**Kick-off: outdoor patrol robot**

Site-security contractors at business parks and campuses want a wheeled robot for their set rounds, day and night. It films all round, sends live pictures to a control room, speaks with passers-by and shows them notices on a screen. They will order it from our catalogue; plan for 100 a year.

What they need:

- Eight hours of patrol per charge, on 48 V. It charges itself at a floor dock.
- At least 5 km/h on level paving, and ramps of 8° up and down. Paving may put one wheel of an axle 45 mm above the other.
- It turns round on a path 4 m wide without reversing.
- At most 900 mm wide for garden gates, 1,300 mm long for the charging shelter, 1,700 mm high, and 180 kg for the service van's lift.
- The main camera sits at least 1.25 m up. It turns endlessly, looks 60° up and down, and keeps a clear view in rain.
- Electronics, head and camera are protected to IP54.
- It shares paths with visitors. From full speed on wet, level paving it stops within 2 m. It also stops when it touches someone, and a stop button is in reach on either side.
- Guards can push a dead robot away. Battery and electronics can be reached without lifting the body off.

Two interfaces are fixed. We use our stock wheel: 340 mm diameter, 90 mm wide, four M8 on a 90 mm circle, 52 mm spigot. The navigation supplier's two satellite antennas are 130 mm across, have 5/8-11 studs, and must stand at least 500 mm apart with a view of the sky.

We are a small builder of electric utility vehicles. Two fitters with a hoist assemble each machine, and we have no press tools or large moulds.

# The design

I start with the loads. At the 180 kg limit each wheel carries 180 × 9.81 / 4 = 440 N, and I allow three times that, 1.3 kN, for a pothole or kerb edge. On an 8° ramp with 2% rolling drag the tyres must push 180 × 9.81 × (0.139 + 0.02) = 281 N. At the wheel's 170 mm radius that is 48 N m.

**Turning in four metres**

Skid steering would turn on the spot. But with axles 570 mm apart, a 630 mm track and dry grip of 0.7, the wheels, 425 mm from the middle, must push 0.7 × 1,766 × 285 / 425 = 829 N to scrub round. That is 141 N m, almost three times the ramp, and it wears tyres on every corner. I steer the front wheels instead, with arms that aim at the middle of the rear axle. The inner wheel turns at least 32°, so the rear axle's middle runs at 260 + 570 / tan 32° = 1,172 mm, and the outer bumper corner sweeps a radius of about 1.76 m.

Turning both front tyres at a standstill takes about 2 × 0.7 × 440 × 0.064 = 39 N m at the kingpins, or 25 N m at the servo through arms of 65 and 100 mm. A 150 W servo with a 50:1 gearbox gives 21 N m steadily and 64 at peak, enough for the seconds this lasts. At right lock the servo's lever on the drag link shrinks to 35 mm, so its peak makes 1.8 kN there. The rod ends hold 14 kN, but they hang 17 mm below the arms, so their M10 bolts also take 1.8 kN × 17 mm = 31 N m. The bolts' grade and preload for that must be worked out before release.

Two hub motors would need two matched brakes. One bought transaxle on the rear axle does the job with one: an 800 W motor, 30:1 gears, a differential and a spring brake. It gives 2.55 × 30 × 0.9, a good 68 N m, steadily and 160 at peak. At 100 rpm the wheels run 6.4 km/h, which I hold to 6. The half shafts are C45, 20 mm at the bearings. A 1.3 kN blow from below, 44 mm outside the bearing's middle, bends them to about 75 MPa.

**Keeping the braked tyres on the ground**

Only the rear tyres brake, so they must not lose load on twisted paving. With four separately sprung wheels, a 45 mm twist would take about 100 N from two of them. I let the front beam rock ±5° on a lengthwise 25 mm pin, which gives 55 mm between the wheels and shifts no load. Each axle hangs on a welded S355 swing arm with two dampers and moves about 24 mm each way. The springs, 5 mm wire on a 39 mm mean diameter, give about 19 N/mm. Fitted 20 mm short, the four carry 4 × 19 × 20 × 120 / 175 = 1.04 kN, close to the weight above the axles of a 150 kg machine. Two horns on the frame stop the front beam before swing and rock together lift a tyre into its arch.

The frame is S235 tube, 40 × 30 × 2, sawn and welded to laser-cut plates. At the 180 kg limit, with up to 130 kg of sprung mass at three times its weight in the middle of the 570 mm between the axles, each rail sees 273 N m and about 114 MPa.

**Battery low, electronics dry**

The patrol draws 285 W on average, so eight hours need 2,280 Wh. A 48 V, 50 Ah lithium iron phosphate battery holds 2,400; 40 Ah would last 6.7 hours. It weighs 21.5 kg, so it lies between the axles in a steel tunnel and slides out to the right in a drawer. An index plunger catches the drawer 340 mm out.

Above a 4 mm deck stand four slotted aluminium posts with three shelves: power units, then computer and safety relay, then radios. A laminated shell would need large moulds. I fold the skins from 2 mm 5052 sheet with straight creases and TIG weld them. The front leans back 30°, so the screen, centred about 755 mm up, faces the eyes of an adult standing 1.5 m away.

The electronics shed about 165 W. A 10 K rise needs 165 / (1.2 × 1,005 × 10) = 0.014 m³/s, which passes the 14 slots of each side hatch at about 3 m/s. Behind the slots a tray with a baffle catches rain, and its floor drains back to the lowest slot.

**Seeing, and being seen by satellites**

Within the shell's 574 mm width the antennas could stand only 574 − 130 = 444 mm apart. A bar behind the camera carries them at 620 mm. The camera's tilt axis is 1,412 mm up.

A plain cable would limit the pan, so power, data and pictures pass a slip ring. A stepper and 4:1 belt give 0.8 N m. Fork and ball need about 0.1 N m to reach 60°/s in a tenth of a second. The tilt drive gives 0.4 N m; a 2 kg ball 5 mm out of balance needs 0.1. The camera's base, fork and ball and the antenna pods are investment cast in A356, since their hollow shapes need only small wax dies. Small sensor covers are sintered PA12.

Looms pass five membrane grommets in the deck and climb beside the tower, with slack at both axles. In the ball, the two leads make one free turn that takes up the tilt.

**What two fitters do**

They build both axles on the bench, lift them in from below, and add wheels, battery, deck and wired shelves. The lower covers and bumpers follow. The fitted-out shell is hoisted over the tower, its two tapered pins find their holes in the deck, and eight M6 screws hold it from below. The head laps a collar on the roof with 2 mm of play, and four self-adjusting nuts bridge it. The camera goes on last. The hours this takes, for 100 machines a year, are still to be timed.

**Against the brief**

- Eight hours on 48 V: 2,400 / 285 = 8.4 h when new, by estimate; the draw is to be measured. The margin is 5%, so an ageing battery will miss it. It must grow to 70 Ah, which at 80% of its capacity still gives 70 × 48 × 0.8 / 285 = 9.4 h; its room in the tunnel and bay door is to be worked out.
- Dock: two copper contacts under the tail take the charge; the docking itself is to be tested.
- Filming, speech and notices: six fixed cameras, a router, loudspeaker, microphone and screen are in the model. Whether the views join all round must be worked out from the lenses' angles; live pictures and speech are to be tried.
- Speed: met, 6 km/h on the level for the 5 asked.
- Ramps: 48 N m needed, 68 available. With half the weight on the driven rear tyres, a wet grip of 0.4 gives 0.4 × 0.5 × 1,766 × cos 8° = 350 N for the 281; met. Above 5° the robot keeps its nose uphill both ways, which loads the braked tyres, so it comes down backwards at 0.1 m/s.
- Uneven paving: met at ride height, with 55 mm. Near full bump the horns take the rocking away, so it is missed there. Higher front arches and shorter horns must leave 45 mm there too; how much higher is to be worked out.
- Turning: met, about 3.5 m.
- Size: met, about 790 × 1,138 × 1,500 mm. At full lock the front tyres make it about 840 mm wide, within the 900.
- Wheels and antennas: both interfaces are met. The hubs have four M8 on 90 mm and a 52 mm spigot. The antennas stand 620 mm apart, at least 500 being asked; the camera, 180 mm taller, hides a little of their sky. On a taller fork it will hide more, so reception must be tried with that fork.
- Mass: about 150 kg by estimate, and 21.5 × 20 / 50 = 8.6 kg more with the larger battery; to be weighed.
- Camera: height (1,412 mm for 1,250), endless pan and ±90° of tilt are met. The wiper's motor can steadily drag the blade with only about 0.3 N, so the view in rain is to be tested. Beyond 55° down the wiper must rest, and a clear view is missed there. From about 48° down it is missed even when dry, as the lens then looks at the fork's own neck. A taller fork must lift the ball until lens and wiper clear neck, base and head at 60°, within the 1,700 mm height; how wide a picture that frees is still open.
- IP54: to be tested. The chassis is open below, and its units are sealed by themselves.
- Stopping: 1.67 × 0.3 + 1.67² / (2 × 1.08) = 1.79 m by estimate; to be tested.
- Touch: the bumper edges stop the robot within their own 27 mm only at 0.1 m/s, with 1 mm to spare. At full speed a touch still cuts the drive, but the robot runs on; missed there. It is missed on the body's sides too, which have no such edge. Safety-rated outdoor scanners, looking to both sides and farther ahead than the 1.79 m stop, must slow the robot to 0.1 m/s before it reaches anyone; they still need a place within the 1,300 mm length, and the edges' last millimetre needs a test. The sides need edges too, within the 900 mm width, and the steered front tyres, which stand out past their flares, a guard.
- Stop buttons: met. There is one on each flank of the shell, beside the call button and 920 mm above the ground. On the lower covers, level with the reset button, it would be only 362 mm up, and a standing adult would have to stoop for it.
- Pushing: a lever behind the left bay door lifts the brake, and a switch then blocks the drive. The wheels can roll; whether guards can also turn the dead steering through its 50:1 gearbox is to be tested.
- Access: met for the battery. Hatches and rear door open onto the shelves; reaching every plug is to be tried. A whole shelf comes out only with the shell off.

The weakest point is sensing. The scanners sit in the 35 mm gap between deck and shell, where no safety-rated one fits. Stopping before contact therefore rests on sensors that are not safety-rated. Clearances are tight too: about 2 mm between a raised, fully steered tyre and its flare.

**Not yet among visitors**

The model that follows has none of these changes yet. All of them hold up its release.

design.py (build123d, millimetres) builds the pieces and their assembly, and ends with product, the parts list, where each made piece names the folder of its shop programs. Its other words: bodies: what moves as one, the first standing still; joins: how the copies of a body hold; joints: a tree, each at 0 in the pose drawn; stops: copies that meet at the end of a range; loops: pins that close a linkage; couples: gears, screws, belts and cables; followers: pushed along until they touch; rolls: how it runs on the floor; springs: their two ends; cables: drawn only; order: each copy with the way it comes from, and how far; show: about six seconds of the product at work; along: threaded on before the wire is fixed; yearly: how many are made in a year; spec: the ratings, loads, sizes and flows of such a product; drives: what moves each axis; tools: tool points with their payload. Part 1 of 6:

FILE: design.py
"""Four-wheeled outdoor patrol robot: sprung Ackermann chassis, faceted shell, sensor head and pan-tilt camera. It faces -y."""
import math
from functools import cache

from build123d import *


SIDES = (-1, 1)  # right and left in x, front and rear in y


def grid(x, y, centre=(0, 0)):
    """The corners of a rectangle, x and y from its centre."""
    return [(centre[0] + i * x, centre[1] + j * y) for i in SIDES for j in SIDES]


def polar(d, count, start=0):
    turns = [math.radians(start + 360 * k / count) for k in range(count)]
    return [(d / 2 * math.cos(t), d / 2 * math.sin(t)) for t in turns]


def both(points):
    """Points and their mirror images in x."""
    return [(s * p[0], *p[1:]) for s in SIDES for p in points]


def whole(half):
    """An outline from its half at +x."""
    return [*half, *[(-p[0], *p[1:]) for p in reversed(half)]]


# ---------------------------------------------------------------- stock and fasteners
SHEET, SEAM = 2, 0.1  # skin thickness; how far a free edge stands back from a seam
GASKET, FOAM = 2, 3  # the gap that a door seal fills, and the foam that is squeezed into it
JOINT_GAP, THIN_FOAM = 1, 1.5  # the same for covers that are screwed down onto spacers
TIGHT, SLIP, BUSH_TIGHT = 0.01, 0.02, 0.05  # a shaft's oversize in a bearing, its undersize in a hub, and a bush's oversize
WALL = 3  # of the investment castings
CLEAR = {3: 3.4, 4: 4.5, 5: 5.5, 6: 6.6, 8: 9, 10: 10.5}
PITCH = {3: 0.5, 4: 0.7, 5: 0.8, 6: 1, 8: 1.25, 10: 1.5, 12: 1.75}
WEDGE_WASHER = {6: (6.5, 10.8, 1.8), 8: (8.7, 13.5, 2.5)}  # bore, outside and thickness of a locking pair
WASHER = {5: (5.3, 10, 1), 6: (6.4, 17, 3)}  # the same of ISO 7089; M6: DIN 7349, thick enough to bridge a post's slot
CAP_HEAD = {3: (5.5, 2.5), 4: (7, 3), 5: (8.5, 4), 6: (10, 5), 8: (13, 6), 10: (16, 8)}  # ISO 4762 head, key
BUTTON_HEAD = {3: (5.7, 1.65, 2), 4: (7.6, 2.2, 2.5), 5: (9.5, 2.75, 3), 6: (10.5, 3.3, 4)}  # ISO 7380 head, height, key
PAN_HEAD = {4.2: (8, 3.5, 3.3)}  # tapping screws: head, height, pilot hole
CLINCH = {3: (4.2, 6.3, 1.5), 4: (5.4, 7.9, 2), 5: (6.4, 8.7, 2), 6: (8.7, 11, 4)}  # hole, body, height
PANEL_THREAD, PANEL_HOLE = 16, 16.5  # all round panel fittings are M16 x 1.5

# ---------------------------------------------------------------- wheels and axles
TYRE_D, TYRE_W, RIM_D, BEAD_D = 340, 90, 230, 203  # 8 inch rim
AXLE_Y, AXLE_Z, WHEEL_X = 285, TYRE_D / 2, 315
WHEEL_PCD, WHEEL_SPIGOT, WHEEL_DISC = 90, 52, 12  # four M8
HUB_FLANGE_D, HUB_FLANGE, HUB_NOSE, CAP_BORE, NUT_SEAT = 110, 10, 21, 42, 14
SHAFT_D, SHAFT_NUT, NUT_THREAD, NUT_WASHER = 20, 16, 21, 3  # the thread runs right through a self-locking nut
CAP_HEIGHT, CAP_GROOVE = 20.5, (43.2, 16.5, 1.85)  # the hub cap snaps into a groove: diameter, start, width
BEARINGS = {"6004": (20, 27, 42, 12), "6204": (20, 28.6, 47, 14), "6805": (25, 28.8, 37, 7), "6801": (12, 14.9, 21, 5)}  # bore, ring, outside, width
PIVOT_Y, SWING = 110, 8
LINK, LINK_GAP, LINK_END, BOLT = 4, 32, 14, 10
FORK_PLAY = 0.4  # sleeves and eye bushes are so much shorter than their forks; the bolt draws these shut
DAMPER_Y, DAMPER_Z, DAMPER_LENGTH, DAMPER_STROKE = 230, 205, 146, 17.5
SPRING_D, SPRING_WIRE, SPRING_COILS, SPRING_FITTED, SPRING_FREE, SPRING_SEAT = 44, 5, 5.5, 76, 96, 35
BUSH_D, BUSH_SLEEVE, POST_SLEEVE = 22, 14, 28
ARM_TUBE, ARM_TUBE_Y, ARM_TUBE_LENGTH = (40, 40, 3), 232, 272
ROCK, ROCK_PIN, ROCK_SLEEVE, BUSH_WALL = 5, 25, (40, 54), 1.5  # the front beam rocks on a lengthwise pin: 55 mm of twist between the wheels
THRUST_PAD, PAD_SINK = (30, 34, 10), 1.4  # 0.3 behind the beam on each side, so that a blow on one wheel does not bend the pin
PAD_SHIM = 2.7  # the shims under each pad set this gap at a trial fit of the welded and coated beam
HORN, HORN_Y, HORN_TIP = 6, 278, (216, 234)  # stops over the beam's ends, inboard of the keeper screws even at full rock
BEAM, BEAM_LENGTH = (40, 60, 3), 390
KINGPIN_X, KINGPIN_D, KINGPIN_BUSH, THRUST = 260, 15, (17, 12), (28, 9, 2.7)
THRUST_SEAT, KINGPIN_SHIM = 1, 1.45  # a recess for each bearing; the shims go in last and leave 0.1 of play in the welded fork
KINGPIN_FLAT, KEEPER_X = 9.5, -13.85  # the head of a screw beside the flat keeps the pin from turning
LOCK, LOCK_X, LOCK_Z, LOCK_NOSE = 35, 180, 145, 5  # a lug on the beam meets the inner wheel's arm 2 to 3 degrees past full lock
FORK_PLATE, KNUCKLE_D, KNUCKLE_H, KNUCKLE_IN, KNUCKLE_OUT, KNUCKLE_COLLAR = 8, 65, 41, 18, 26, 3
ARM_SCREWS = [(-10, -19), (-10, 19), (18, -19), (18, 19)]
STEER_ARM, STEER_PLATE, DRAG_PIN = 100, 8, (-15, -100)
ACKERMANN = math.atan2(KINGPIN_X, 2 * AXLE_Y)  # the steering arms aim at the middle of the rear axle
SERVO, SERVO_Z, SERVO_ARM, SERVO_PCD, SERVO_SHAFT, SERVO_PLATE = (55, -342), 178, 65, 52, 14, 6
ROD_END, BALL_W, ROD_D, ROD_THREAD, ROD_ENGAGED = 43, 14, 12, 26, 15  # M10 rod ends to ISO 12240-4
LINK_SPACER = (10.5, 18, 10)  # it hangs the rods so low that they pass under the arm tube at full lock and full rock
GEARBOX_HALF, MOTOR_ANGLE, GEARS = 50, 60, (57, 9.5, 35, 7)  # pitch radii from crown wheel to motor pinion: 6 x 5 = 30 to 1
AXLE_TUBE, AXLE_TUBE_END, AXLE_PILOT, AXLE_PILOT_D, AXLE_BEARING_X = (55, 40), 292, 6, 54, 264
AXLE_FLANGE, AXLE_FLANGE_STOCK, AXLE_PCD, SHAFT_START, SHAFT_BAR, HUB_NECK = (110, 8), 2, 90, 20, 25, 30  # the flange is faced after welding
KEY, KEY_LENGTH, KEY_DEPTH, KEYS_X = 6, 22, 3.5, (34, 309)  # DIN 6885 A 6 x 6

# ---------------------------------------------------------------- frame and battery
TUBE = (40, 30, 2)
RAIL_X, RAIL_Y, RAIL_TOP, POST_FOOT, END_POST_Y = 110, 455, 410, 108, 435
RAIL_LOW = RAIL_TOP - TUBE[1]
DECK_SCREWS = both([(RAIL_X, y) for y in (-370, -170, 170, 370)])
FOOT_PLATE, FOOT_SCREW_Y, BUMPER_SCREWS = 8, 502, [(-14, 472), (14, 472)]
FOOT_SIZE = (50, 97)  # each plate ends flush with its post's inner face, so that the drag link's rod end passes it
BOX_X, BOX_Y, BOX_FLOOR, BOX_SHEET = 333, 90, 112, 1.5  # battery tunnel
GUIDE_X, GUIDE_Y, GUIDE_LENGTH, GUIDE_SCREWS, GUIDE_MITRE = -56, 72.5, 544, (-230, 0, 230), 30  # mitred ends lead the drawer in
GUIDE_WALL, GUIDE_LEDGE, GUIDE_LIP, GUIDE_THREAD = 12, (16, 9), (3.5, 6), 14  # the ledge lies level with the sill; the lip holds the drawer down
BATTERY, BATTERY_X, BATTERY_FOOT, BATTERY_STUDS = (440, 136, 230), -50, 5, (229, 45)
DRAWER, DRAWER_SCREWS = (-312, 216, 70, 26), both([(20, 24)])  # grip, tail, half width, height of its sides; screws in its tail
PLUNGER_X, DRAWER_OUT = -285, 340  # an index plunger catches the drawer at home and so far out
BATTERY_GLAND_X, BATTERY_SOCKET_Z, BATTERY_PORTS = 204, 110, (-45, 45)  # beside the power socket: the charging port and the CAN port
BULKHEAD_WINDOW, INLET_AT, RELEASE_AT = (130, 100, 228), (-56, 335), (45, 345)  # behind the left bay door
RELEASE_PIVOT, RELEASE_DRUM, RELEASE_LEVER, RELEASE_SCREWS, WALL_GLANDS = 26, 8, 75, [(-12, 20), (12, -20)], [(195, 300), (238, 345)]
BRAKE_PIVOT, BRAKE_LEVER, RELEASE_SWING = (49, -196), 70, 30
BRAKE_SWITCH, BRAKE_SWITCH_Y, SWITCH_PIN, SWITCH_TRAVEL = (12, 11), 60, 5, (-0.5, 3)  # side and height; the lever's 2.2 of lift forces its contacts open
BRAKE_LIFT = RELEASE_SWING * RELEASE_DRUM / (BRAKE_LEVER - BRAKE_PIVOT[0])
DECK_Z, DECK = 415, 4
LOOM_HOLES, LOOM_HOLE = [*both([(180, -200), (180, 200)]), (BATTERY_GLAND_X, 0)], 46
DECK_DRAINS, DRAIN_HOLE = [(0, -395), (0, 395)], 8  # at both ends of the room inside the plinth

# ---------------------------------------------------------------- lower body, on the inner face of its skin
SKIRT_TOP, SKIRT_FOOT, SKIRT_X, SKIRT_SHOULDER = DECK_Z - DECK - SHEET, 110, 334, 384
NOSE_Y, NOSE_CREASE, NOSE_TOP_Y, NOSE_FLANGE_Y = 521, 290, 493, 462
DECK_CORNER, NOSE_X, TAIL_X = (287, 457), (283, 247, 238), (262, 205, 250)  # half widths at foot, crease and top
ARCH_R, FLARE_X, FLARE_HALF, FLARE_TOP, FLARE_TOP_HALF, FLARE_KNEE = 184, 365, 190, 373, 82, 272
FLARE_FOOT, CORNER_FOOT = (160, 130), 147
END_SCREWS, SIDE_SCREWS = [(x, 475) for x in (-190, 0, 190)], [(277, y) for y in (-350, -120, 120, 350)]
SILL_SCREWS = [(315, -28), (315, 28)]
HEADLAMP, HEADLAMP_AT, HEADLAMP_BODY, HEADLAMP_LENS, HEADLAMP_SCREWS = (108, 80, 6), (177, 195), (70, 66, 50), 50, (45, 14)
RADAR_COVER, RADAR_Z, RADAR_BULGE, RADAR_SCREWS = (145, 146, 3), 208, (108, 120, 16), (63, 21)
RADAR, RADAR_FIX = (76, 88, 12), (25, 30)
PLATE, PLATE_AT, PLATE_SCREWS = (368, 110, 1), 61, (97, 46)
TAIL_LAMP, TAIL_LAMP_AT, TAIL_LAMP_SCREWS, TAIL_LENSES = (376, 28, 10), 74, both([(150, 0)]), (9, 36)
BAY_DOOR, BAY_OPENING, BAY_Z, BAY_LATCH = (160, 254), (148, 242), 243, (-40, 334)
BUTTON_AT = (-148, 362)
CONTACT_WAY, CONTACT_WELL = 10, 13  # in the carrier and the block, for the leads that are soldered to the contacts
BUMPER_LINE, BUMPER_BEND, BUMPER_D, BUMPER_Z, CARRIER = [(315, 556), (392, 516)], 120, 26, 95, 10
EDGE_WALL, EDGE_FOOT, EDGE_RAIL, RAIL_SHORT, EDGE_THREAD, EDGE_LEAD = 2.5, 19, (12, 25), 14, 10, (150, 87.6)  # the hollow edge gives 27, and the lidar pod stands 28 behind its nose
TAIL_STRIP = (275, 12, 6)  # on the rear bumper, under the middle of the tail
CHARGE_BLOCK, CHARGE_Y, CONTACT, CONTACT_X, CONTACT_SCREWS, BLOCK_SCREWS = (160, 44, 12), 492, (56, 26, 3), 44, both([(18, 0)]), [(0, -11), (0, 11)]

# ---------------------------------------------------------------- upper shell, on the inner face of its skin
SHELL_FOOT, SHELL_FOOT_Y, SHELL_X, SHELL_CHAMFER, SHELL_KNEE, FLOOR = 450, 488, 285, 60, 470, 3
SHELL_LINE = [(-498, 510), (-199, 1025), (115, 1077), (498, 510)]  # front crease, brow, nape, rear crease
PLINTH = [(268, 280), (166, 418)]
SHELL_SCREWS, FLOOR_OPENING, ROOF_OPENING = both([(246, -140), (246, 140), (150, -403), (150, 403)]), (440, 600), (330, 196)  # each screw has a straight way up from the floor
SHELL_PIN, SHELL_PINS, SPACER_CORE, SPACER_THREAD = 10, [(0, -360), (0, 360)], 5, 16
LIDAR_BOX, LIDAR_DRAINS = (56, -400, 545), both([(20, -468)])  # half width, back and top of the wall that shuts the lidar's niche off
LIDAR_SOCKET, LIDAR_PLUG, LIDAR_HOLE = (12, 10, 24), (15, 42, 8), 20  # M12: thread, length, height; its plug: diameter, length, overlap; the plug passes this hole
SCREEN, SCREEN_AT, SCREEN_GLASS, SCREEN_BODY, SCREEN_SCREWS = (256, 408, 4), 284, (194, 345), (232, 384, 36), (104, 120)
SONAR_FRONT, SONAR_SIDE, SONAR_REAR, REAR_EYE = (171, 113), (255, 553), 43, 603
MOUNT, MOUNT_HOLE, MOUNT_SCREWS = (46, 20, 2.5), 24, both([(18.5, -2)])  # the rear sonar and camera look level out of round mounts: diameter, reach, front wall
STOP_AT, CALL_AT, STROBE, STROBE_Z, STROBE_SCREWS = (-80, 920), (0, 904), (165, 60, 14), 510, both([(60, 0)])
MARKER, MARKER_AT, MARKER_SCREWS, REAR_MARKER_Z = (66, 26, 10), (-308, 529), both([(22, 0)]), 528
HATCH, HATCH_LAP, HATCH_SPACER = [(226, 555), (169, 872)], 22, 8
HATCH_SCREWS = both([(67, 862), (176, 776), (200, 643), (96, 565)])
VENT, VENT_Z, VENT_SLOTS, VENT_PITCH, FAN, FAN_HOLES, FAN_GUARD = (90, 3.5), 713, 14, 7, (120, 25), 52.5, 1
VENT_TRAY, VENT_FALL, VENT_BAFFLE = (180, 146, 40), 10, (130, 18)  # a rain trap behind each vent: width, height, depth; its floor's fall; the baffle's width and distance
DOOR, DOOR_AT, DOOR_LAP, HINGE_X, HINGE_RISE, DOOR_FITTINGS = (345, 410), 340, 14, -176, 9.5, 98
DOOR_R, DOOR_GAP, DOOR_SWING = 40, 2, 110
DOOR_RECESS, DOOR_FRAME, DOOR_SEAL = 6, 10, (9, 6.7, 1.6)  # the door lies flush over a gutter; width, height and wall of its hollow seal, which is 8 high when free
RIB, RIB_LENGTH, RIB_Y, RIB_XS = 20, 280, 165, (-135, 80)  # a frame of angle inside the door
PROP_ENDS, PROP_EYE, PROP_BRACKET, STAY_HOLE = [(50, -30), (-106, -16)], 12, 30, 5.2  # the door stay's pins on the frame and on the door
LATCH_X, LATCH_CAM, LATCH_DEPTH, HANDLE_X, HANDLE_SPAN = 124, 42, 16, 100, 56
POD, POD_TOP, LIDAR_Y, LIDAR_D, POD_SCREWS, LIDAR_SCREWS = [(95, 503), (32, 541)], 505, -503, 58, both([(72, 30)]), both([(16, -14)])
SCANNER_AT, SCANNER_D, SCANNER_PCD = (232, -408), 44, 32
MICROPHONE_AT = (-120, -452)

# ---------------------------------------------------------------- tower and electronics
PROFILE, TOWER_X, TOWER_Y, TOWER_TOP = 30, 145, (-140, 100), 840  # 30 x 30 profile, slot 8
PROFILE_CORE, POST_THREAD = 6.8, 22
TOWER_POSTS = both([(TOWER_X, y) for y in TOWER_Y])
SHELF_Z, SHELF_Y, SHELF_LIP, SHELF_DROP = (530, 690, 836), (-220, 190), 28, 18  # the hatches open onto each shelf; its screws lie so far below it
MODULES = {  # shelf, centre, size, fins
    "Drive controller": (0, (-72, 45), (100, 160, 50), 9),
    "Steering driver": (0, (-80, -125), (80, 130, 40), 7),
    "Converter 24 V": (0, (15, -155), (70, 100, 35), 6),
    "Converter 12 V": (0, (18, -35), (64, 100, 35), 5),
    "Main fuse": (0, (98, -70), (44, 90, 35), 0),
    "Contactor": (0, (92, 35), (60, 70, 55), 0),
    "Branch fuses": (0, (92, -168), (56, 76, 35), 0),
    "Charge relay": (0, (15, 70), (50, 60, 40), 0),
    "Isolator": (0, (80, 148), (70, 60, 50), 0),
    "Computer": (1, (-45, -30), (150, 200, 55), 14),
    "Ethernet switch": (1, (82, -40), (80, 150, 30), 0),
    "Safety relay": (1, (75, 145), (90, 70, 45), 0),
    "Chassis controller": (1, (-65, 145), (110, 70, 32), 0),
    "Router": (2, (-78, 30), (90, 100, 30), 0),
    "Satellite receiver": (2, (-80, -75), (80, 80, 30), 0),
    "Video recorder": (2, (72, -55), (100, 130, 40), 8),
    "Amplifier": (2, (0, -180), (90, 56, 26), 0),
}
MODULE_INSET, MODULE_FOOT, TERMINAL = 8, 3, (16, 8)
BOARD, BOARD_AT, BOARD_HOLES, BOARD_RISE = (100, 80, 1.6), (55, 130), (45, 35), 8  # lamp board on the top shelf
BOARD_PLUGS = {"supply": (-28, 30), "control": (18, 30), "headlamps": (-30, -30), "position": (-10, -30), "strobes": (10, -30), "message": (30, -30)}
WIRING_Z, LOOM_X, LOOM_Y = (634, 778, 908), 205, 170  # where cables run over each shelf and beside the tower
INERTIAL, INERTIAL_AT = (50, 50, 22), (0, 0)  # on the deck

# ---------------------------------------------------------------- head
HEAD_Y, HEAD, HEAD_CHAMFER, HEAD_TOP, LID = -46, (179, 138), 42, 1166, 4
COLLAR, COLLAR_PLAY, HEAD_SCREW_X, HEAD_SCREW_RISE = 24, 2, 122, 13  # the head laps over a collar on the roof, with the play that two weldments need
COLLAR_NUT = (9, 12, 8)  # hole, body and height of the adjusting nuts that bridge this play at the screws
SPEAKER_AT, SPEAKER, SPEAKER_STUDS, GRILLE = (-62, 1104), (92, 4, 40), 39, (1.5, 8, 5)  # frame, flange and depth; hole, pitch and rings
RISER, RISER_CHAMFER, CAMERA_Z = (118, 123), 69, 1220
RISER_TOP = CAMERA_Z - JOINT_GAP
EYES_X, EYE_Z, EYE_PLATE, EYE_SCREWS = (-17, 14), 1193, (84, 30, 3), both([(36.5, 0)])
WINDOW_PLATE, WINDOW_AT, WINDOW, WINDOW_SCREWS, WINDOW_BODY = (130, 90, 2), (68, 1101), (48, 34), (57, 37), (96, 60, 24)
WINDOW_SPACER = (3.2, 6, JOINT_GAP)  # these set the squeeze of the gasket under its plate
RODS, ROD_TOPS, ROD_BASE, AERIAL_D = [(117, 62), (147, 30)], (1365, 1355), (32, 18), 18
BAR, BAR_Y, BAR_Z, BAR_HALF = (50, 60, 2), 160, 1260, 236
STAY, STAY_X, STAY_LINE = (40, 40, 2), 159, [(135, 1142), (155, 1162)]  # the cranked stays that carry the bar
POD_X, POD_D, POD_H, DOME = 310, 144, 64, (130, 28)
POD_PCD, SPIGOT, PAD_SCREWS = 130, (36, 3, 8), (18, 12)  # each pod plugs into the bar: length, wall and floor; its screws come from below
WEDGE, WEDGE_W = [(-40, 0), (-40, -31), (-18, -46), (40, -17), (40, 0)], 60
SIGN = (468, 54, 8)

# ---------------------------------------------------------------- pan-tilt camera; heights from its foot
TILT_Z, BALL_D, BALL_HALF, BALL_SIDE, BALL_SPLIT = 192, 176, 66.5, 6, -18
BALL_BACK = 76  # the shell is solid behind this, and balances the optics about the tilt axis
BASE_D, NECK_D, BASE_RIM, BASE_H, BASE_FOOT, CAMERA_PCD = 196, 164, 6, 69, 4, 176
RAIN_COLLAR = (92, 4)  # diameter and height, round the spindle under the fork
CHEEK, CHEEK_R, COVER, COVER_FOOT, COVER_SCREWS = (68, 83), 38, 6, 94, [(s * 32, -z) for s in SIDES for z in (24, 54, 84)]
NECK_FLUTE, BALL_VENT, BALL_PORT = (8, 168, 96), (8, 40, 0), (-30, -20)  # the flutes' diameter, circle and foot; the vent's hole; where vent and port lie on the ball's back, in degrees down and to the right
LENS_D, LAMP_WINDOW, LAMP_X, FACE_SCREWS, FACE_SEAT, LIGHT_SENSOR = 48, (26, 52), 47, [(0, -40), *grid(50, 38)], 50, (0, 40)
WIPER_RISE, WIPER_ARC, WIPER_SWEEP, WIPER_MOTOR = 41, 75, 135, (10, 30)  # degrees: its pivot above the lens, its arm round the ball, its stroke; diameter and length
PAN_PLATE, PAN_PLATE_Z, PAN_PLATE_PCD, PAN_HOUSING, HOUSING_PCD = (150, 3), 21, 124, 40, 51
SPINDLE_BORE, SPINDLE_FLANGE, SPINDLE_PCD, SLIP_POSTS, SLIP_SCREWS = 14, (56, 66, 72), 42, both([(45, 0)]), both([(11, 0)])
BELT_PITCH, PULLEY_TEETH, PAN_CENTRES, TILT_CENTRES = 2, (80, 20), 51.45, 46.04  # GT2 belts 210 and 200 long
BELT_SETTING = 2  # each motor slides so far in its slots to tension its belt
PAN_MOTOR, TILT_MOTOR = (42, 34, 31), (35, 28, 26)  # NEMA 17 and 14: side, length, hole pitch
TILT_FACE, TILT_PULLEY_X, TILT_FOOT_Y, TILT_SCREWS, TILT_PORT = 38, 43, 20, [(24, -30), (24, 30)], 7
TILT_STOP, STOP_R, STOP_GROOVE, STOP_SEAT = 93, 27, (5, 3.5), 74  # degrees; the tip of a screw in the right cheek runs in a blind groove of the ball
TILT_FLOAT, TILT_SPACER = 1, (14.5, 2.5)  # the left bearing is held both ways, between its trunnion's shoulder and the pulley; the right one floats so far each way
HOME_SWITCH, MAGNET, PAN_HOME, TILT_HOME = (6, 14), (6, 3), (0, -74), (0, -47)  # a Hall switch and a magnet give each axis its zero
CABLE_SEAL, CAMERA_LEAD, CAMERA_LANE = 8, 3, 1.7  # length of the rubber inserts that close the spindle and the right trunnion round the two leads
SERVICE_LOOP = (-38, 30), (-58, 32)  # of those leads in the ball: front and back, bottom and top
BALL_DRIVER, BALL_DRIVER_AT, BALL_DRIVER_Y, BALL_DRIVER_SCREWS = (40, 50, 14), (-26, 0), 58, [(-26, -20), (-26, 20)]
FORK_BOSS, FORK_WELL, TRUNNION_SEAT, CAMERA_TAPS = 3.5, 10, 15, {3: 7, 4: 9}  # under and round its screws' heads; depths of blind threads
TRUNNION_FLANGE, TRUNNION_BORE, TRUNNION_SCREWS, CHEEK_WALL, CHEEK_RIBS = (34, 3), 8, both([(12.5, 0)]), 7, 21
ZOOM, ZOOM_FACE, ZOOM_SCREWS = (50, 56, 78), -62, [(-14, 33), (14, -33)]


# ---------------------------------------------------------------- modelling aids
X, Y, Z = Vector(1, 0, 0), Vector(0, 1, 0), Vector(0, 0, 1)
CUT = Mode.SUBTRACT


def at(origin, z=Z, x=None):
    """The place whose origin, z axis and x axis are given."""
    z = Vector(z).normalized()
    x = Vector(x) if x is not None else Y if abs(z.X) > 0.99 else X - z * z.X
    return Location(Plane(Vector(origin), x_dir=x, z_dir=z))


def rod(d, z0, z1, points=((0, 0),), place=Location(), mode=Mode.ADD):
    with Locations(*[place * Pos(*p[:2], (z0 + z1) / 2) for p in points]):
        Cylinder(d / 2, abs(z1 - z0), mode=mode)


def holes(d, z0, z1, points=((0, 0),), place=Location()):
    rod(d, z0, z1, points, place, CUT)


def blind_threads(size, depth, points=((0, 0),), z=0, place=Location()):
    """Tapped holes, down from the face at z; the drill goes two pitches further."""
    holes(size, z - depth, z, points, place)
    holes(round(size - PITCH[size] + 0.01, 1), z - depth - 2 * PITCH[size], z, points, place)


def slots(width, span, z0, z1, points=((0, 0),), place=Location(), turn=0, mode=CUT):
    """Oblong holes or bosses along x, or turned from it."""
    with BuildSketch(Plane(place).offset(z0)) as outline:
        with Locations(*points):
            SlotCenterToCenter(span, width, rotation=turn)
    extrude(outline.sketch, amount=z1 - z0, dir=Plane(place).z_dir, mode=mode)


def countersinks(size, z, points, place=Location()):
    """Seats for ISO 10642 heads, down from the face at z."""
    top, low = (2.24 * size + 0.1) / 2, CLEAR[size] / 2
    with Locations(*[place * Pos(*p, z - (top - low) / 2) for p in points]):
        Cone(low, top, top - low, mode=CUT)


def slab(width, height, z0, z1, points=((0, 0),), radius=0, place=Location(), mode=Mode.ADD):
    """Rectangular blocks or windows, with rounded corners if a radius is given."""
    with BuildSketch(Plane(place).offset(z0)) as outline:
        with Locations(*points):
            RectangleRounded(width, height, radius) if radius else Rectangle(width, height)
    extrude(outline.sketch, amount=z1 - z0, dir=Plane(place).z_dir, mode=mode)


def prism(corners, z0, z1, radius=0, place=Location(), mode=Mode.ADD):
    with BuildSketch(Plane(place).offset(z0)) as outline:
        with BuildLine():
            Polyline(*corners, close=True)
        make_face()
        if radius:
            fillet(outline.vertices(), radius)
    extrude(outline.sketch, amount=z1 - z0, dir=Plane(place).z_dir, mode=mode)


def lobes(circles, z0, z1, place=Location(), mode=Mode.ADD):
    """A plate whose edge runs like a belt round circles (x, y, radius), given anticlockwise."""
    runs = []
    for (x0, y0, r0), (x1, y1, r1) in zip(circles, circles[1:] + circles[:1]):
        turn = math.atan2(y1 - y0, x1 - x0) - math.acos((r0 - r1) / math.hypot(x1 - x0, y1 - y0))
        way = Vector(math.cos(turn), math.sin(turn))
        runs.append((Vector(x0, y0) + way * r0, Vector(x1, y1) + way * r1))
    with BuildSketch(Plane(place).offset(z0)) as outline:
        with BuildLine():
            for (a, b), (c, _) in zip(runs, runs[1:] + runs[:1]):
                Line(a, b)
                TangentArc(b, c, tangent=b - a)
        make_face()
    extrude(outline.sketch, amount=z1 - z0, dir=Plane(place).z_dir, mode=mode)


def turned(profile, mode=Mode.ADD):
    """A body of revolution about z from (diameter, z) corners."""
    with BuildSketch(Plane.XZ) as section:
        with BuildLine():
            Polyline(*[(d / 2, z) for d, z in profile], close=True)
        make_face()
    revolve(section.sketch, Axis.Z, mode=mode)


def sleeve(outside, bore, length, edge=0.5):
    """The profile of a plain sleeve with broken edges."""
    return [(bore, 0), (outside - 2 * edge, 0), (outside, edge), (outside, length - edge), (outside - 2 * edge, length), (bore, length)]


def hexagon(flats, z0, z1, mode=Mode.ADD):
    prism(polar(flats / math.cos(math.pi / 6), 6), z0, z1, mode=mode)


def normal_of(corners):
    corners = [Vector(p) for p in corners]
    return sum((a.cross(b) for a, b in zip(corners, corners[1:] + corners[:1])), Vector()).normalized()


def inset(corners, backs):
    """A flat outline with each edge moved inward by its own amount."""
    corners, up = [Vector(p) for p in corners], normal_of(corners)
    ways = [(b - a).normalized() for a, b in zip(corners, corners[1:] + corners[:1])]
    return [p + (ways[k] * backs[k - 1] - ways[k - 1] * backs[k]) / up.dot(ways[k - 1].cross(ways[k])) for k, p in enumerate(corners)]


def shared_edge(first, second):
    for i, (a, b) in enumerate(zip(first, first[1:] + first[:1])):
        way = (b - a).normalized()
        for j, (c, d) in enumerate(zip(second, second[1:] + second[:1])):
            if max((p - a).cross(way).length for p in (c, d)) < 0.001 and 0 < ((c + d) / 2 - a).dot(way) < (b - a).length:
                return i, j


def folded(facets, inside, thick=SHEET, relief=0):
    """A sheet whose inner face lies on the facets. Each is bent off the first one before it that shares an edge, at a radius of one thickness.
    Free edges stand back by SEAM, so that neighbours meet in an open corner weld; bends stop short of their ends by relief."""
    facets = [[Vector(p) for p in f] for f in facets]
    facets = [f if normal_of(f).dot(f[0] - Vector(inside)) > 0 else f[::-1] for f in facets]
    normals, backs, bends = [normal_of(f) for f in facets], [[SEAM] * len(f) for f in facets], []
    for k, child in enumerate(facets):
        for n, (base, (i, j)) in enumerate((m, shared_edge(f, child)) for m, f in enumerate(facets[:k]) if shared_edge(f, child)):
            way = (facets[base][(i + 1) % len(facets[base])] - facets[base][i]).normalized()
            angle = math.copysign(normals[base].get_angle(normals[k]), normals[base].cross(normals[k]).dot(way))
            radius, slant = thick if angle > 0 else -2 * thick, math.tan(math.radians(angle / 2))
            backs[base][i] = backs[k][j] = SEAM + max(0, -thick * slant) if n else radius * slant
            bends += [] if n else [(base, i, k, j, way, angle, radius)]
    flats = [inset(f, b) for f, b in zip(facets, backs)]
    with BuildPart() as sheet:
        for flat, normal in zip(flats, normals):
            extrude(Face(Wire.make_polygon(flat)), amount=thick, dir=normal)
        for base, i, k, j, way, angle, radius in bends:
            start, normal = flats[base][i], normals[base]
            ends = sorted((p - start).dot(way) for p in (start, flats[base][(i + 1) % len(flats[base])], flats[k][j], flats[k][(j + 1) % len(flats[k])]))
            a, b = start + way * (ends[1] + relief), start + way * (ends[2] - relief)
            revolve(Face(Wire.make_polygon([a, b, b + normal * thick, a + normal * thick])), Axis(start - normal * radius, way if angle > 0 else -way), abs(angle))
    return sheet.part


def face_place(a, b, inside):
    """A place on the outer face of a sheet that runs from a to b, both (y, z): x across, y along it, z outward."""
    along = Vector(0, b[0] - a[0], b[1] - a[1]).normalized()
    out = X.cross(along)
    out *= math.copysign(1, out.dot(Vector(0, *a) - Vector(inside)))
    return at(Vector(0, *a) + out * SHEET, out, along.cross(out))


# ---------------------------------------------------------------- standard parts
@cache
def make_cap_screw(d, length):
    head, key = CAP_HEAD[d]
    with BuildPart() as screw:
        turned([(0, -length), (0.8 * d, -length), (d, 0.1 * d - length), (d, 0), (head, 0), (head, 0.9 * d), (0.9 * head, d), (0, d)])
        hexagon(key, 0.45 * d, d, CUT)
    return screw.part


@cache
def make_button_screw(d, length):
    head, height, key = BUTTON_HEAD[d]
    with BuildPart() as screw:
        turned([(0, -length), (0.8 * d, -length), (d, 0.1 * d - length), (d, 0), (head, 0), (head, 0.15 * height), (0.85 * head, 0.55 * height), (0.52 * head, height), (0, height)])
        hexagon(key, 0.3 * height, height, CUT)
    return screw.part


@cache
def make_countersunk_screw(d, length):
    with BuildPart() as screw:
        turned([(0, -length), (0.8 * d, -length), (d, 0.1 * d - length), (d, -0.62 * d), (2.24 * d, 0), (0, 0)])
        hexagon({4: 2.5, 5: 3, 6: 4, 8: 5}[d], -0.44 * d, 0, CUT)
    return screw.part


@cache
def make_tapping_screw(d, length):
    head, height, _ = PAN_HEAD[d]
    with BuildPart() as screw:
        turned([(0, -length), (0.2 * d, -length), (d, 0.8 * d - length), (d, 0), (head, 0), (head, 0.55 * height), (0.6 * head, height), (0, height)])
        for size in ((0.5 * head, 0.12 * head), (0.12 * head, 0.5 * head)):
            slab(*size, 0.4 * height, height, mode=CUT)
    return screw.part


@cache
def make_nut(d, flats, height, collar=0):
    with BuildPart() as nut:
        hexagon(flats, 0, height)
        edge = 0.062 * flats
        turned([(d, 0), (flats, 0), (1.16 * flats, edge), (1.16 * flats, height - edge), (flats, height), (d, height)], Mode.INTERSECT)
        if collar:
            turned([(d, height), (0.94 * flats, height), (0.8 * flats, height + collar), (d, height + collar)])
    return nut.part


@cache
def make_ring(bore, outside, width):
    with BuildPart() as ring:
        rod(outside, 0, width)
        holes(bore, 0, width)
    return ring.part


def make_inner_ring(name):
    bore, ring, _, width = BEARINGS[name]
    return make_ring(bore, ring, width)


@cache
def make_outer_ring(name):
    _, ring, outside, width = BEARINGS[name]
    with BuildPart() as outer:
        turned(sleeve(outside, ring + 0.1, width, 0.3))
    return outer.part


@cache
def make_clinch_nut(d):
    shank, body, height = CLINCH[d]
    with BuildPart() as nut:
        turned([(d, -0.9), (shank, -0.9), (shank, 0), (body, 0), (body, height), (d, height)])
    return nut.part


def make_rivet_nut():
    with BuildPart() as nut:
        turned([(6, -14), (9, -14), (9, 0), (13, 0), (13, 1), (6, 1)])
    return nut.part


def make_grommet(hole, panel, bore, flange):
    with BuildPart() as grommet:
        turned([(bore, -panel - 2), (flange, -panel - 2), (flange, -panel), (hole, -panel), (hole, 0), (flange, 0), (flange, 2), (bore, 2)])
    return grommet.part


LOOM_LANES = [(0, 0), *polar(24, 7)]


def make_loom_grommet():
    """It snaps in from above. A membrane closes it; each cable stretches one of its piercing points."""
    with BuildPart() as grommet:
        turned([(0, 1), (38, 1), (38, -DECK - 3), (LOOM_HOLE - 1, -DECK - 3), (LOOM_HOLE + 2, -DECK), (LOOM_HOLE, -DECK), (LOOM_HOLE, 0), (54, 0), (54, 2), (0, 2)])
        holes(2, 1, 2, LOOM_LANES)
    return grommet.part


def make_gland():
    with BuildPart() as gland:
        hexagon(22, 0, 5)
        turned([(11, -12), (PANEL_THREAD, -12), (PANEL_THREAD, 5), (20, 5), (20, 15), (15, 19), (11, 19)])
        holes(11, 0, 5)
    return gland.part


@cache
def make_key(width, length):
    with BuildPart() as key:
        with BuildSketch():
            SlotOverall(length, width)
        extrude(amount=width)
    return key.part


ROD_END_FEMALE_D = 10  # bore in the ball (H7)
ROD_END_FEMALE_TH = 10  # thread
ROD_END_FEMALE_B = 14  # ball width
ROD_END_FEMALE_C = 10.5  # eye width
ROD_END_FEMALE_HEAD = 26  # eye diameter
ROD_END_FEMALE_BALL = 19.05  # ball diameter
ROD_END_FEMALE_H = 43  # ball's centre to the end of the shank
ROD_END_FEMALE_TL = 20  # thread length
ROD_END_FEMALE_NECK = 15  # shank diameter
ROD_END_FEMALE_AF = 17  # hexagon across flats
ROD_END_FEMALE_HEX = 6.5  # hexagon length


def make_rod_end_female_body():
    with BuildPart() as body:
        with Locations(Location((0, 0, 0), (90, 0, 0))):
            Cylinder(ROD_END_FEMALE_HEAD / 2, ROD_END_FEMALE_C)
        fillet(body.edges().filter_by(GeomType.CIRCLE), ROD_END_FEMALE_C * 0.15)
        with Locations((0, 0, -ROD_END_FEMALE_H)):
            Cylinder(ROD_END_FEMALE_NECK / 2, ROD_END_FEMALE_H - ROD_END_FEMALE_BALL / 4 - ROD_END_FEMALE_HEAD / 4, align=(Align.CENTER, Align.CENTER, Align.MIN))
        with BuildSketch(Plane.XY.offset(-ROD_END_FEMALE_H)):
            RegularPolygon(ROD_END_FEMALE_AF / 2, 6, major_radius=False)
        extrude(amount=ROD_END_FEMALE_HEX)
        with Locations((0, 0, -ROD_END_FEMALE_H)):
            Cylinder(ROD_END_FEMALE_TH / 2, ROD_END_FEMALE_TL, align=(Align.CENTER, Align.CENTER, Align.MIN), mode=Mode.SUBTRACT)  # tapped
        with Locations(Location((0, ROD_END_FEMALE_C / 2, 0), (90, 0, 0)), Location((0, -ROD_END_FEMALE_C / 2, 0), (90, 0, 0))):
            Cylinder(ROD_END_FEMALE_BALL * 0.35 + ROD_END_FEMALE_HEAD * 0.15, ROD_END_FEMALE_C * 0.1, mode=Mode.SUBTRACT)  # the race lies a little below the eye's faces
        Sphere(ROD_END_FEMALE_BALL / 2 + 0.03, mode=Mode.SUBTRACT)
    return body.part


def make_rod_end_female_ball():
    with BuildPart() as ball:
        Sphere(ROD_END_FEMALE_BALL / 2)
        Box(ROD_END_FEMALE_BALL, ROD_END_FEMALE_B, ROD_END_FEMALE_BALL, mode=Mode.INTERSECT)
        with Locations(Location((0, 0, 0), (90, 0, 0))):
            Cylinder(ROD_END_FEMALE_D / 2, ROD_END_FEMALE_B, mode=Mode.SUBTRACT)
    return ball.part


def box_tube(size, z0, z1, place=Location()):
    width, height, wall = size
    slab(width, height, z0, z1, radius=1.5 * wall, place=place)
    slab(width - 2 * wall, height - 2 * wall, z0, z1, radius=0.5 * wall, place=place, mode=CUT)


ALONG_X, ALONG_Y = at((0, 0, 0), X), at((0, 0, 0), -Y)  # sketch planes (y, z) and (x, z)


# ---------------------------------------------------------------- frame
def make_rail():
    with BuildPart() as rail:
        box_tube(TUBE, -RAIL_Y, RAIL_Y)
        holes(9, TUBE[1] / 2 - 2 * TUBE[2], TUBE[1], [(0, y) for x, y in DECK_SCREWS if x > 0], at((0, 0, 0), Y))  # rivet nuts
    return rail.part


def make_cross_tube():
    with BuildPart() as tube:
        box_tube(TUBE, TUBE[0] / 2 - RAIL_X, RAIL_X - TUBE[0] / 2)
    return tube.part


def make_end_post():
    with BuildPart() as post:
        box_tube(TUBE, 0, RAIL_LOW - POST_FOOT)
    return post.part


def make_pivot_post():
    with BuildPart() as post:
        box_tube(TUBE, 0, RAIL_LOW - POST_FOOT)
        holes(POST_SLEEVE, -TUBE[1], TUBE[1], [(0, AXLE_Z - POST_FOOT)], ALONG_Y)
    return post.part


def make_post_sleeve():
    with BuildPart() as part:
        turned(sleeve(POST_SLEEVE - 0.1, BUSH_D, TUBE[1]))
    return part.part


def make_damper_lug():
    drop = RAIL_LOW - DAMPER_Z - DAMPER_LENGTH
    with BuildPart() as lug:
        lobes([(0, 0, LINK_END), (22, drop - 2, 2), (-22, drop - 2, 2)], 0, LINK)
        holes(CLEAR[BOLT], 0, LINK)
    return lug.part


def make_bump_horn():
    """It hangs from a rail and meets the fork at full swing, so that swing and rock together don't lift a tyre into its arch."""
    swing, side = math.radians(SWING), RAIL_X + TUBE[0] / 2
    tip = round(AXLE_Z + (BEAM[1] / 2 + FORK_PLATE) / math.cos(swing) + (HORN_Y + HORN / 2 - PIVOT_Y) * math.tan(swing), 1)
    root = [(side - 35, RAIL_LOW - 12), (side - 35, RAIL_LOW), (side, RAIL_LOW), (side, RAIL_TOP - 8), (side + 8, RAIL_TOP - 8)]
    with BuildPart() as horn:
        prism([*root, (HORN_TIP[1], tip + 16), (HORN_TIP[1], tip), (HORN_TIP[0], tip)], -HORN / 2, HORN / 2)
    return horn.part


def make_foot_plate():
    with BuildPart() as plate:
        slab(*FOOT_SIZE, 0, FOOT_PLATE, [(0, END_POST_Y + (FOOT_SIZE[1] - TUBE[0]) / 2)], 5)
        holes(6, 0, FOOT_PLATE, BUMPER_SCREWS)  # tapped M6
        holes(9, 0, FOOT_PLATE, [(0, FOOT_SCREW_Y)])
    return plate.part


def tunnel_half(side, level, edge):
    """One wall of the tunnel, folded from its floor or its lid."""
    y = side * (BOX_Y - BOX_SHEET)
    add(folded([whole([(BOX_X, -y, level), (BOX_X, y, level)]), whole([(BOX_X, y, level), (BOX_X, y, edge)])], (0, 0, BAY_Z), BOX_SHEET))


def make_sill_pad():
    """Under each end of the tunnel, where a side cover is screwed on."""
    thick = BOX_FLOOR - SKIRT_FOOT
    with BuildPart() as pad:
        slab(22, 80, 0, thick, radius=3)
        holes(CLEAR[5], 0, thick, [(0, y) for _, y in SILL_SCREWS])
    return pad.part


GUIDE_PLACES = [at((GUIDE_X, s * GUIDE_Y, BOX_FLOOR + BOX_SHEET), Z, s * X) for s in SIDES]
GUIDE_FIX = [(GUIDE_X + x, s * (GUIDE_Y + GUIDE_WALL / 2)) for s in SIDES for x in GUIDE_SCREWS]


def make_battery_tunnel():
    low = BOX_FLOOR + BOX_SHEET
    with BuildPart() as tunnel:
        tunnel_half(1, low, RAIL_LOW)
        holes(CLEAR[5], BOX_FLOOR, low, GUIDE_FIX)
        holes(CLINCH[5][0], BOX_FLOOR, low, both(SILL_SCREWS))
        holes(CLEAR[10], BOX_FLOOR, low, [(PLUNGER_X, 0)])
        holes(PANEL_HOLE, -BOX_Y, BOX_SHEET - BOX_Y, WALL_GLANDS, ALONG_Y)
    return tunnel.part


def make_tunnel_lid():
    with BuildPart() as lid:
        tunnel_half(-1, RAIL_LOW - BOX_SHEET, BOX_FLOOR)
        holes(PANEL_HOLE, RAIL_LOW - BOX_SHEET, RAIL_LOW, [(BATTERY_GLAND_X, 0)])
    return lid.part


def guide_section():
    """A channel round the drawer's side; y = 0 is the face that guides it."""
    (ledge, floor), (lip, thick) = GUIDE_LEDGE, GUIDE_LIP
    ceiling = floor + DRAWER[3] + 0.5
    return [(-ledge, 0), (GUIDE_WALL, 0), (GUIDE_WALL, ceiling + thick), (-lip, ceiling + thick), (-lip, ceiling), (0, ceiling), (0, floor), (-ledge, floor)]


def make_drawer_guide():
    half, slant = GUIDE_LENGTH / 2, math.tan(math.radians(GUIDE_MITRE))
    with BuildPart() as guide:
        prism(guide_section(), -half, half, place=ALONG_X)
        for s in SIDES:
            split(bisect_by=Plane((s * half, GUIDE_WALL, 0), z_dir=(s, -slant, 0)), keep=Keep.BOTTOM)
        blind_threads(5, GUIDE_THREAD, [(x, 0) for x in GUIDE_SCREWS], place=at((0, GUIDE_WALL / 2, 0), -Z))
    return guide.part


def make_battery_drawer():
    """Nothing stands out below it; its rounded tail rides over the sill, and its ramped sides run in under the guides' lips."""
    x0, x1, y, height = DRAWER
    floor = [(x0, -y, SHEET), (x1, -y, SHEET), (x1, y, SHEET), (x0, y, SHEET)]
    sides = [[(x, s * y, z) for x, z in ((x0 + 30, SHEET), (x1 - 10, SHEET), (x1 - 10, 14), (x1 - 50, height), (x0 + 30, height))] for s in SIDES]
    grip, tail = ([(x, -half, SHEET), (x, half, SHEET), (x, half, top), (x, -half, top)] for x, half, top in ((x0, 55, 70), (x1, y - 6, 36)))
    with BuildPart() as drawer:
        add(folded([floor, *sides, grip, tail], (0, 0, height)))
        holes(6, 0, SHEET, grid(*BATTERY_STUDS, (BATTERY_X, 0)))  # flush-head studs
        holes(8, 0, SHEET, [(PLUNGER_X, 0), (PLUNGER_X + DRAWER_OUT, 0)])
        holes(CLINCH[5][0], x1, x1 + SHEET, DRAWER_SCREWS, ALONG_X)
        slab(90, 28, x0 - 2 * SHEET, x0 + SHEET, [(0, 44)], 10, ALONG_X, CUT)  # hand hold
    return drawer.part


def make_battery():
    (length, width, height), feet = BATTERY, grid(*BATTERY_STUDS)
    with BuildPart() as battery:
        slab(length, width, BATTERY_FOOT, BATTERY_FOOT + height, radius=8)
        chamfer(battery.edges().group_by(Axis.Z)[-1], 3)
        slab(38, 28, 0, BATTERY_FOOT, [(x - math.copysign(10, x), y) for x, y in feet], 5)
        holes(CLEAR[6], 0, BATTERY_FOOT, feet)
        slab(36, 18, length / 2, length / 2 + 3, [(0, BATTERY_SOCKET_Z)], 3, ALONG_X)  # keyed power socket
        rod(14, length / 2, length / 2 + 3, [(y, BATTERY_SOCKET_Z) for y in BATTERY_PORTS], ALONG_X)
    return battery.part


def make_weld_nut():
    with BuildPart() as nut:
        slab(17, 17, 0, 8, radius=2)
        holes(10, 0, 8)
    return nut.part


def make_plunger():
    with BuildPart() as body:
        hexagon(17, -4, 0)
        rod(10, 0, 9)
        holes(6.1, -4, 9)
    return body.part


def make_plunger_pin():
    """Pulled down and turned, it stays out of the drawer's way."""
    with BuildPart() as pin:
        turned([(0, -17), (22, -17), (25, -14), (25, -11), (16, -8), (16, -4), (6, -4), (6, 15), (5, 15.5), (0, 15.5)])
    return pin.part


BULKHEAD_X = DRAWER[1] + SHEET
DRAWER_Z = BOX_FLOOR + BOX_SHEET + GUIDE_LEDGE[1]
DRAWER_FIX = [(y, DRAWER_Z + z) for y, z in DRAWER_SCREWS]
RELEASE_PLACE = at((BULKHEAD_X + SHEET, *RELEASE_AT), X, -Z)

def make_bulkhead():
    """The drawer's home stop. It carries the charging inlet and the brake release; the battery's plugs are reached through its window."""
    half, low, high, corner = BOX_Y - BOX_SHEET - SEAM, BOX_FLOOR + BOX_SHEET, RAIL_LOW - BOX_SHEET - SEAM, 4
    with BuildPart() as plate:
        prism(whole([(half - corner, low), (half, low + corner), (half, high - corner), (half - corner, high)]), 0, SHEET)
        slab(*BULKHEAD_WINDOW[:2], 0, SHEET, [(0, BULKHEAD_WINDOW[2])], 20, mode=CUT)
        holes(CLEAR[5], 0, SHEET, DRAWER_FIX)
        holes(PANEL_HOLE, 0, SHEET, [INLET_AT])
        holes(CLINCH[4][0], 0, SHEET, [(RELEASE_AT[0] + y, RELEASE_AT[1] - x) for x, y in RELEASE_SCREWS])
    return plate.part


def make_release_base():
    with BuildPart() as base:
        slab(36, 52, 0, 3, radius=4)
        for s in SIDES:
            lobes([(0, RELEASE_PIVOT, 8), (-9, 2, 1), (9, 2, 1)], *sorted((s * 4.1, s * 7)), ALONG_X)
        rod(5, -7, 7, [(0, RELEASE_PIVOT)], ALONG_X)
        holes(CLEAR[4], 0, 3, RELEASE_SCREWS)
    return base.part


def make_release_lever():
    with BuildPart() as lever:
        lobes([(0, RELEASE_PIVOT, RELEASE_DRUM), (-RELEASE_LEVER, RELEASE_PIVOT + 4, 5)], -4, 4, ALONG_X)
        holes(5.1, -4, 4, [(0, RELEASE_PIVOT)], ALONG_X)
    return lever.part


def make_deck():
    edge, corner = NOSE_TOP_Y - 2, DECK_CORNER[0] - 2
    with BuildPart() as deck:
        prism(whole([(NOSE_X[2], -edge), (corner, -DECK_CORNER[1]), (corner, DECK_CORNER[1]), (TAIL_X[2], edge)]), 0, DECK, 3)
        cover_screws = [*END_SCREWS, *[(x, -y) for x, y in END_SCREWS], *both(SIDE_SCREWS)]
        holes(CLEAR[4], 0, DECK, cover_screws + module_screws(INERTIAL, INERTIAL_AT))
        countersinks(4, DECK, cover_screws)
        holes(CLEAR[6], 0, DECK, DECK_SCREWS)
        holes(CLEAR[8], 0, DECK, TOWER_POSTS)
        holes(CLEAR[6], 0, DECK, SHELL_SCREWS)
        holes(SHELL_PIN + 0.3, 0, DECK, SHELL_PINS[:1])
        slots(SHELL_PIN + 0.3, 4, 0, DECK, SHELL_PINS[1:], turn=90)
        holes(LOOM_HOLE, 0, DECK, LOOM_HOLES)
        holes(DRAIN_HOLE, 0, DECK, DECK_DRAINS)
    return deck.part


def make_drain_valve():
    """Pushed in from below, it ends under the deck's top. Its lips let water out, and no spray in."""
    shank = DRAIN_HOLE + 0.2
    with BuildPart() as valve:
        turned([(5, 0.3 - DECK), (shank - 1, 0.3 - DECK), (shank, 1 - DECK), (shank, 0), (12, 0), (12, 2), (7, 2), (3, 10), (1, 10), (5, 2)])
    return valve.part


# ---------------------------------------------------------------- suspension
DAMPER_EYE = (DAMPER_Y - PIVOT_Y, DAMPER_Z - AXLE_Z)
LINK_OUT = RAIL_X + LINK_GAP / 2 + LINK


def make_front_link():
    """From the pivot at the origin, x toward the axle. Its finger over the beam ends the rocking."""
    reach, seat = AXLE_Y - PIVOT_Y, ARM_TUBE_Y - PIVOT_Y
    finger = round(BEAM[1] / 2 / math.cos(math.radians(ROCK)) + LINK_OUT * math.tan(math.radians(ROCK)), 1)
    throat = reach - BEAM[0] / 2 - 3
    with BuildPart() as link:
        lobes([(0, 0, LINK_END), (throat - 4, 4 - LINK_END, 4), (throat - 4, finger + 10, 4), (DAMPER_EYE[0], finger, LINK_END)], 0, LINK)
        slab(40, 14, 0, LINK, [(throat + 12, finger + 7)], 3)
        slab(ARM_TUBE[0] + 0.3, ARM_TUBE[1] + 0.3, 0, LINK, [(seat, 0)], 4, mode=CUT)
        holes(CLEAR[BOLT], 0, LINK, [(0, 0), DAMPER_EYE])
    return link.part


def make_rear_link():
    reach = AXLE_Y - PIVOT_Y
    with BuildPart() as link:
        lobes([(0, 0, LINK_END), (reach, 0, 58), (*DAMPER_EYE, 18)], 0, LINK)
        holes(AXLE_TUBE[0] + 0.3, 0, LINK, [(reach, 0)])
        holes(15, 0, LINK, [(reach + x, y) for x, y in polar(AXLE_PCD, 4, 45)])  # the flange screws and their driver pass here
        holes(CLEAR[BOLT], 0, LINK, [(0, 0), DAMPER_EYE])
    return link.part


def make_damper_body():
    top = SPRING_SEAT + 43
    with BuildPart() as body:
        turned([(0, 9), (16, 9), (16, 14), (30, 18), (30, top), (10.1, top), (10.1, top - 8.5), (22.1, top - 8.5), (22.1, 22), (0, 22)])  # thread M30 x 1.5
        rod(22, -9, 9, place=ALONG_X)
        holes(BUSH_SLEEVE + 0.1, -9, 9, place=ALONG_X)
    return body.part


def make_damper_rod():
    seat, top = SPRING_SEAT + SPRING_FITTED, SPRING_SEAT + 43
    piston, buffer = top - 8.5 - DAMPER_STROKE, top + DAMPER_STROKE
    with BuildPart() as part:
        turned([(0, piston - 6), (22, piston - 6), (22, piston), (10, piston), (10, buffer), (20, buffer), (26, seat - 4), (33, seat - 4), (33, seat), (46, seat), (46, seat + 5), (16, seat + 9), (16, DAMPER_LENGTH - 9), (0, DAMPER_LENGTH - 9)])
        rod(22, -9, 9, [(0, DAMPER_LENGTH)], ALONG_X)
        holes(BUSH_SLEEVE + 0.1, -9, 9, [(0, DAMPER_LENGTH)], ALONG_X)
    return part.part


def make_eye_bush():
    half = (LINK_GAP - FORK_PLAY) / 2
    with BuildPart() as bush:
        turned([(BOLT + 0.2, 0), (BUSH_SLEEVE - 1, 0), (BUSH_SLEEVE, 0.5), (BUSH_SLEEVE, 9.1), (19, 9.1), (19, half - 1), (17, half), (BOLT + 0.2, half)])
    return bush.part


def make_pivot_sleeve():
    with BuildPart() as part:
        turned(sleeve(BUSH_SLEEVE, BOLT + 0.2, LINK_GAP - FORK_PLAY, 0.7))
    return part.part


def make_spring_collar():
    with BuildPart() as collar:
        turned([(30, -7), (46, -7), (46, 0), (33, 0), (33, 4), (30, 4)])
        holes(5, -7, 0, polar(46, 6))  # for the hook spanner
    return collar.part


def make_coil_spring():
    return make_ring(SPRING_D - 2 * SPRING_WIRE, SPRING_D, SPRING_FITTED)


# ---------------------------------------------------------------- front axle
ARM_FRONT = at((0, ARM_TUBE[1] / 2, 0), Y)  # the face toward the beam
PAD_FIX = [(0, s * RAIL_X) for s in SIDES]


def make_arm_tube():
    with BuildPart() as tube:
        box_tube(ARM_TUBE, -ARM_TUBE_LENGTH / 2, ARM_TUBE_LENGTH / 2)
        holes(ROCK_PIN, -ARM_TUBE[1], ARM_TUBE[1], place=ALONG_Y)
        holes(5, -ARM_TUBE[2], 0, PAD_FIX, ARM_FRONT)  # tapped M5
    return tube.part


PAD_SEAT = 2.24 * 5 + 2 * PAD_SINK


def make_thrust_pad():
    width, height, thick = THRUST_PAD
    with BuildPart() as pad:
        slab(width, height, 0, thick)
        turned([(0, 0), (CLEAR[5], 0), (CLEAR[5], thick - (PAD_SEAT - CLEAR[5]) / 2), (PAD_SEAT, thick), (0, thick)], CUT)
    return pad.part


ROCK_START = AXLE_Y - ROCK_SLEEVE[1] / 2 - BUSH_WALL - 0.1 - ARM_TUBE_Y - ARM_TUBE[0] / 2
ROCK_END = ROCK_START + ROCK_SLEEVE[1] + 2 * BUSH_WALL + 0.2


def make_rocker_pin():
    back, d, tip = -ARM_TUBE[0] - 4, ROCK_PIN - 0.1, ROCK_END + NUT_WASHER + NUT_THREAD
    with BuildPart() as pin:
        turned([(0, back), (d - 2, back), (d, back + 1), (d, 0), (35, 0), (35, ROCK_START), (d, ROCK_START), (d, ROCK_END - 0.5), (d - 1, ROCK_END), (SHAFT_NUT, ROCK_END), (SHAFT_NUT, tip - 1), (SHAFT_NUT - 2, tip), (0, tip)])  # M16 x 1.5
    return pin.part


def make_front_beam():
    with BuildPart() as beam:
        box_tube(BEAM, -BEAM_LENGTH / 2, BEAM_LENGTH / 2)
        holes(ROCK_SLEEVE[0], -BEAM[0], BEAM[0], place=ALONG_X)
    return beam.part


def make_rocker_sleeve():
    with BuildPart() as part:
        turned(sleeve(ROCK_SLEEVE[0] - 0.1, ROCK_PIN + 2 * BUSH_WALL, ROCK_SLEEVE[1]))
    return part.part


def make_rocker_bush():
    outside = ROCK_PIN + 2 * BUSH_WALL + BUSH_TIGHT
    with BuildPart() as bush:
        turned([(ROCK_PIN, -20), (outside, -20), (outside, 0), (35, 0), (35, BUSH_WALL), (ROCK_PIN, BUSH_WALL)])
    return bush.part


def make_fork_plate():
    with BuildPart() as plate:
        lobes([(0, 0, 16), (-105, 11, 4), (-105, -11, 4)], 0, FORK_PLATE)
        holes(KINGPIN_D, 0, FORK_PLATE)  # reamed in line
        holes(5, 0, FORK_PLATE, [(KEEPER_X, 0)])  # tapped M5
    return plate.part


def make_servo_bracket():
    back = -AXLE_Y - BEAM[0] / 2 - SERVO[1]
    with BuildPart() as bracket:
        slab(64, back + 33, 0, SERVO_PLATE, [(0, (back - 33) / 2)], 2)
        holes(40.3, 0, SERVO_PLATE)
        holes(CLEAR[5], 0, SERVO_PLATE, polar(SERVO_PCD, 4, 45))
    return bracket.part


STUB_START, STUB_RELIEF = KNUCKLE_OUT + KNUCKLE_COLLAR, 13.7
STUB_END = WHEEL_X + NUT_SEAT - KINGPIN_X
STUB_TIP = STUB_END + NUT_THREAD
KNUCKLE_PROFILE = [(0, -KNUCKLE_IN), (KNUCKLE_D - 2, -KNUCKLE_IN), (KNUCKLE_D, 1 - KNUCKLE_IN), (KNUCKLE_D, KNUCKLE_OUT - 1), (KNUCKLE_D - 2, KNUCKLE_OUT), (26, KNUCKLE_OUT), (26, STUB_START), (SHAFT_D - SLIP, STUB_START),
                   (SHAFT_D - SLIP, STUB_END - 1.5), (SHAFT_D - 1, STUB_END - 1), (STUB_RELIEF, STUB_END - 1), (STUB_RELIEF, STUB_END + 2), (SHAFT_NUT, STUB_END + 2), (SHAFT_NUT, STUB_TIP - 1), (SHAFT_NUT - 2, STUB_TIP), (0, STUB_TIP)]


def make_knuckle():
    """The stub axle runs along z, the kingpin along y."""
    with BuildPart() as knuckle:
        turned(KNUCKLE_PROFILE)  # M16 x 1.5 at the tip
        slab(KNUCKLE_D, KNUCKLE_H, -KNUCKLE_IN, 2 * STUB_END, mode=Mode.INTERSECT)
        holes(KINGPIN_BUSH[0], -KNUCKLE_H, KNUCKLE_H, place=ALONG_Y)
        for s in SIDES:
            holes(THRUST[0] + 0.1, s * (KNUCKLE_H / 2 - THRUST_SEAT), s * KNUCKLE_H, place=ALONG_Y)
        holes(CLEAR[6], -KNUCKLE_H, KNUCKLE_H, [(y, x) for x, y in ARM_SCREWS], ALONG_Y)
    return knuckle.part


KINGPIN_GRIP = BEAM[1] + 2 * FORK_PLATE
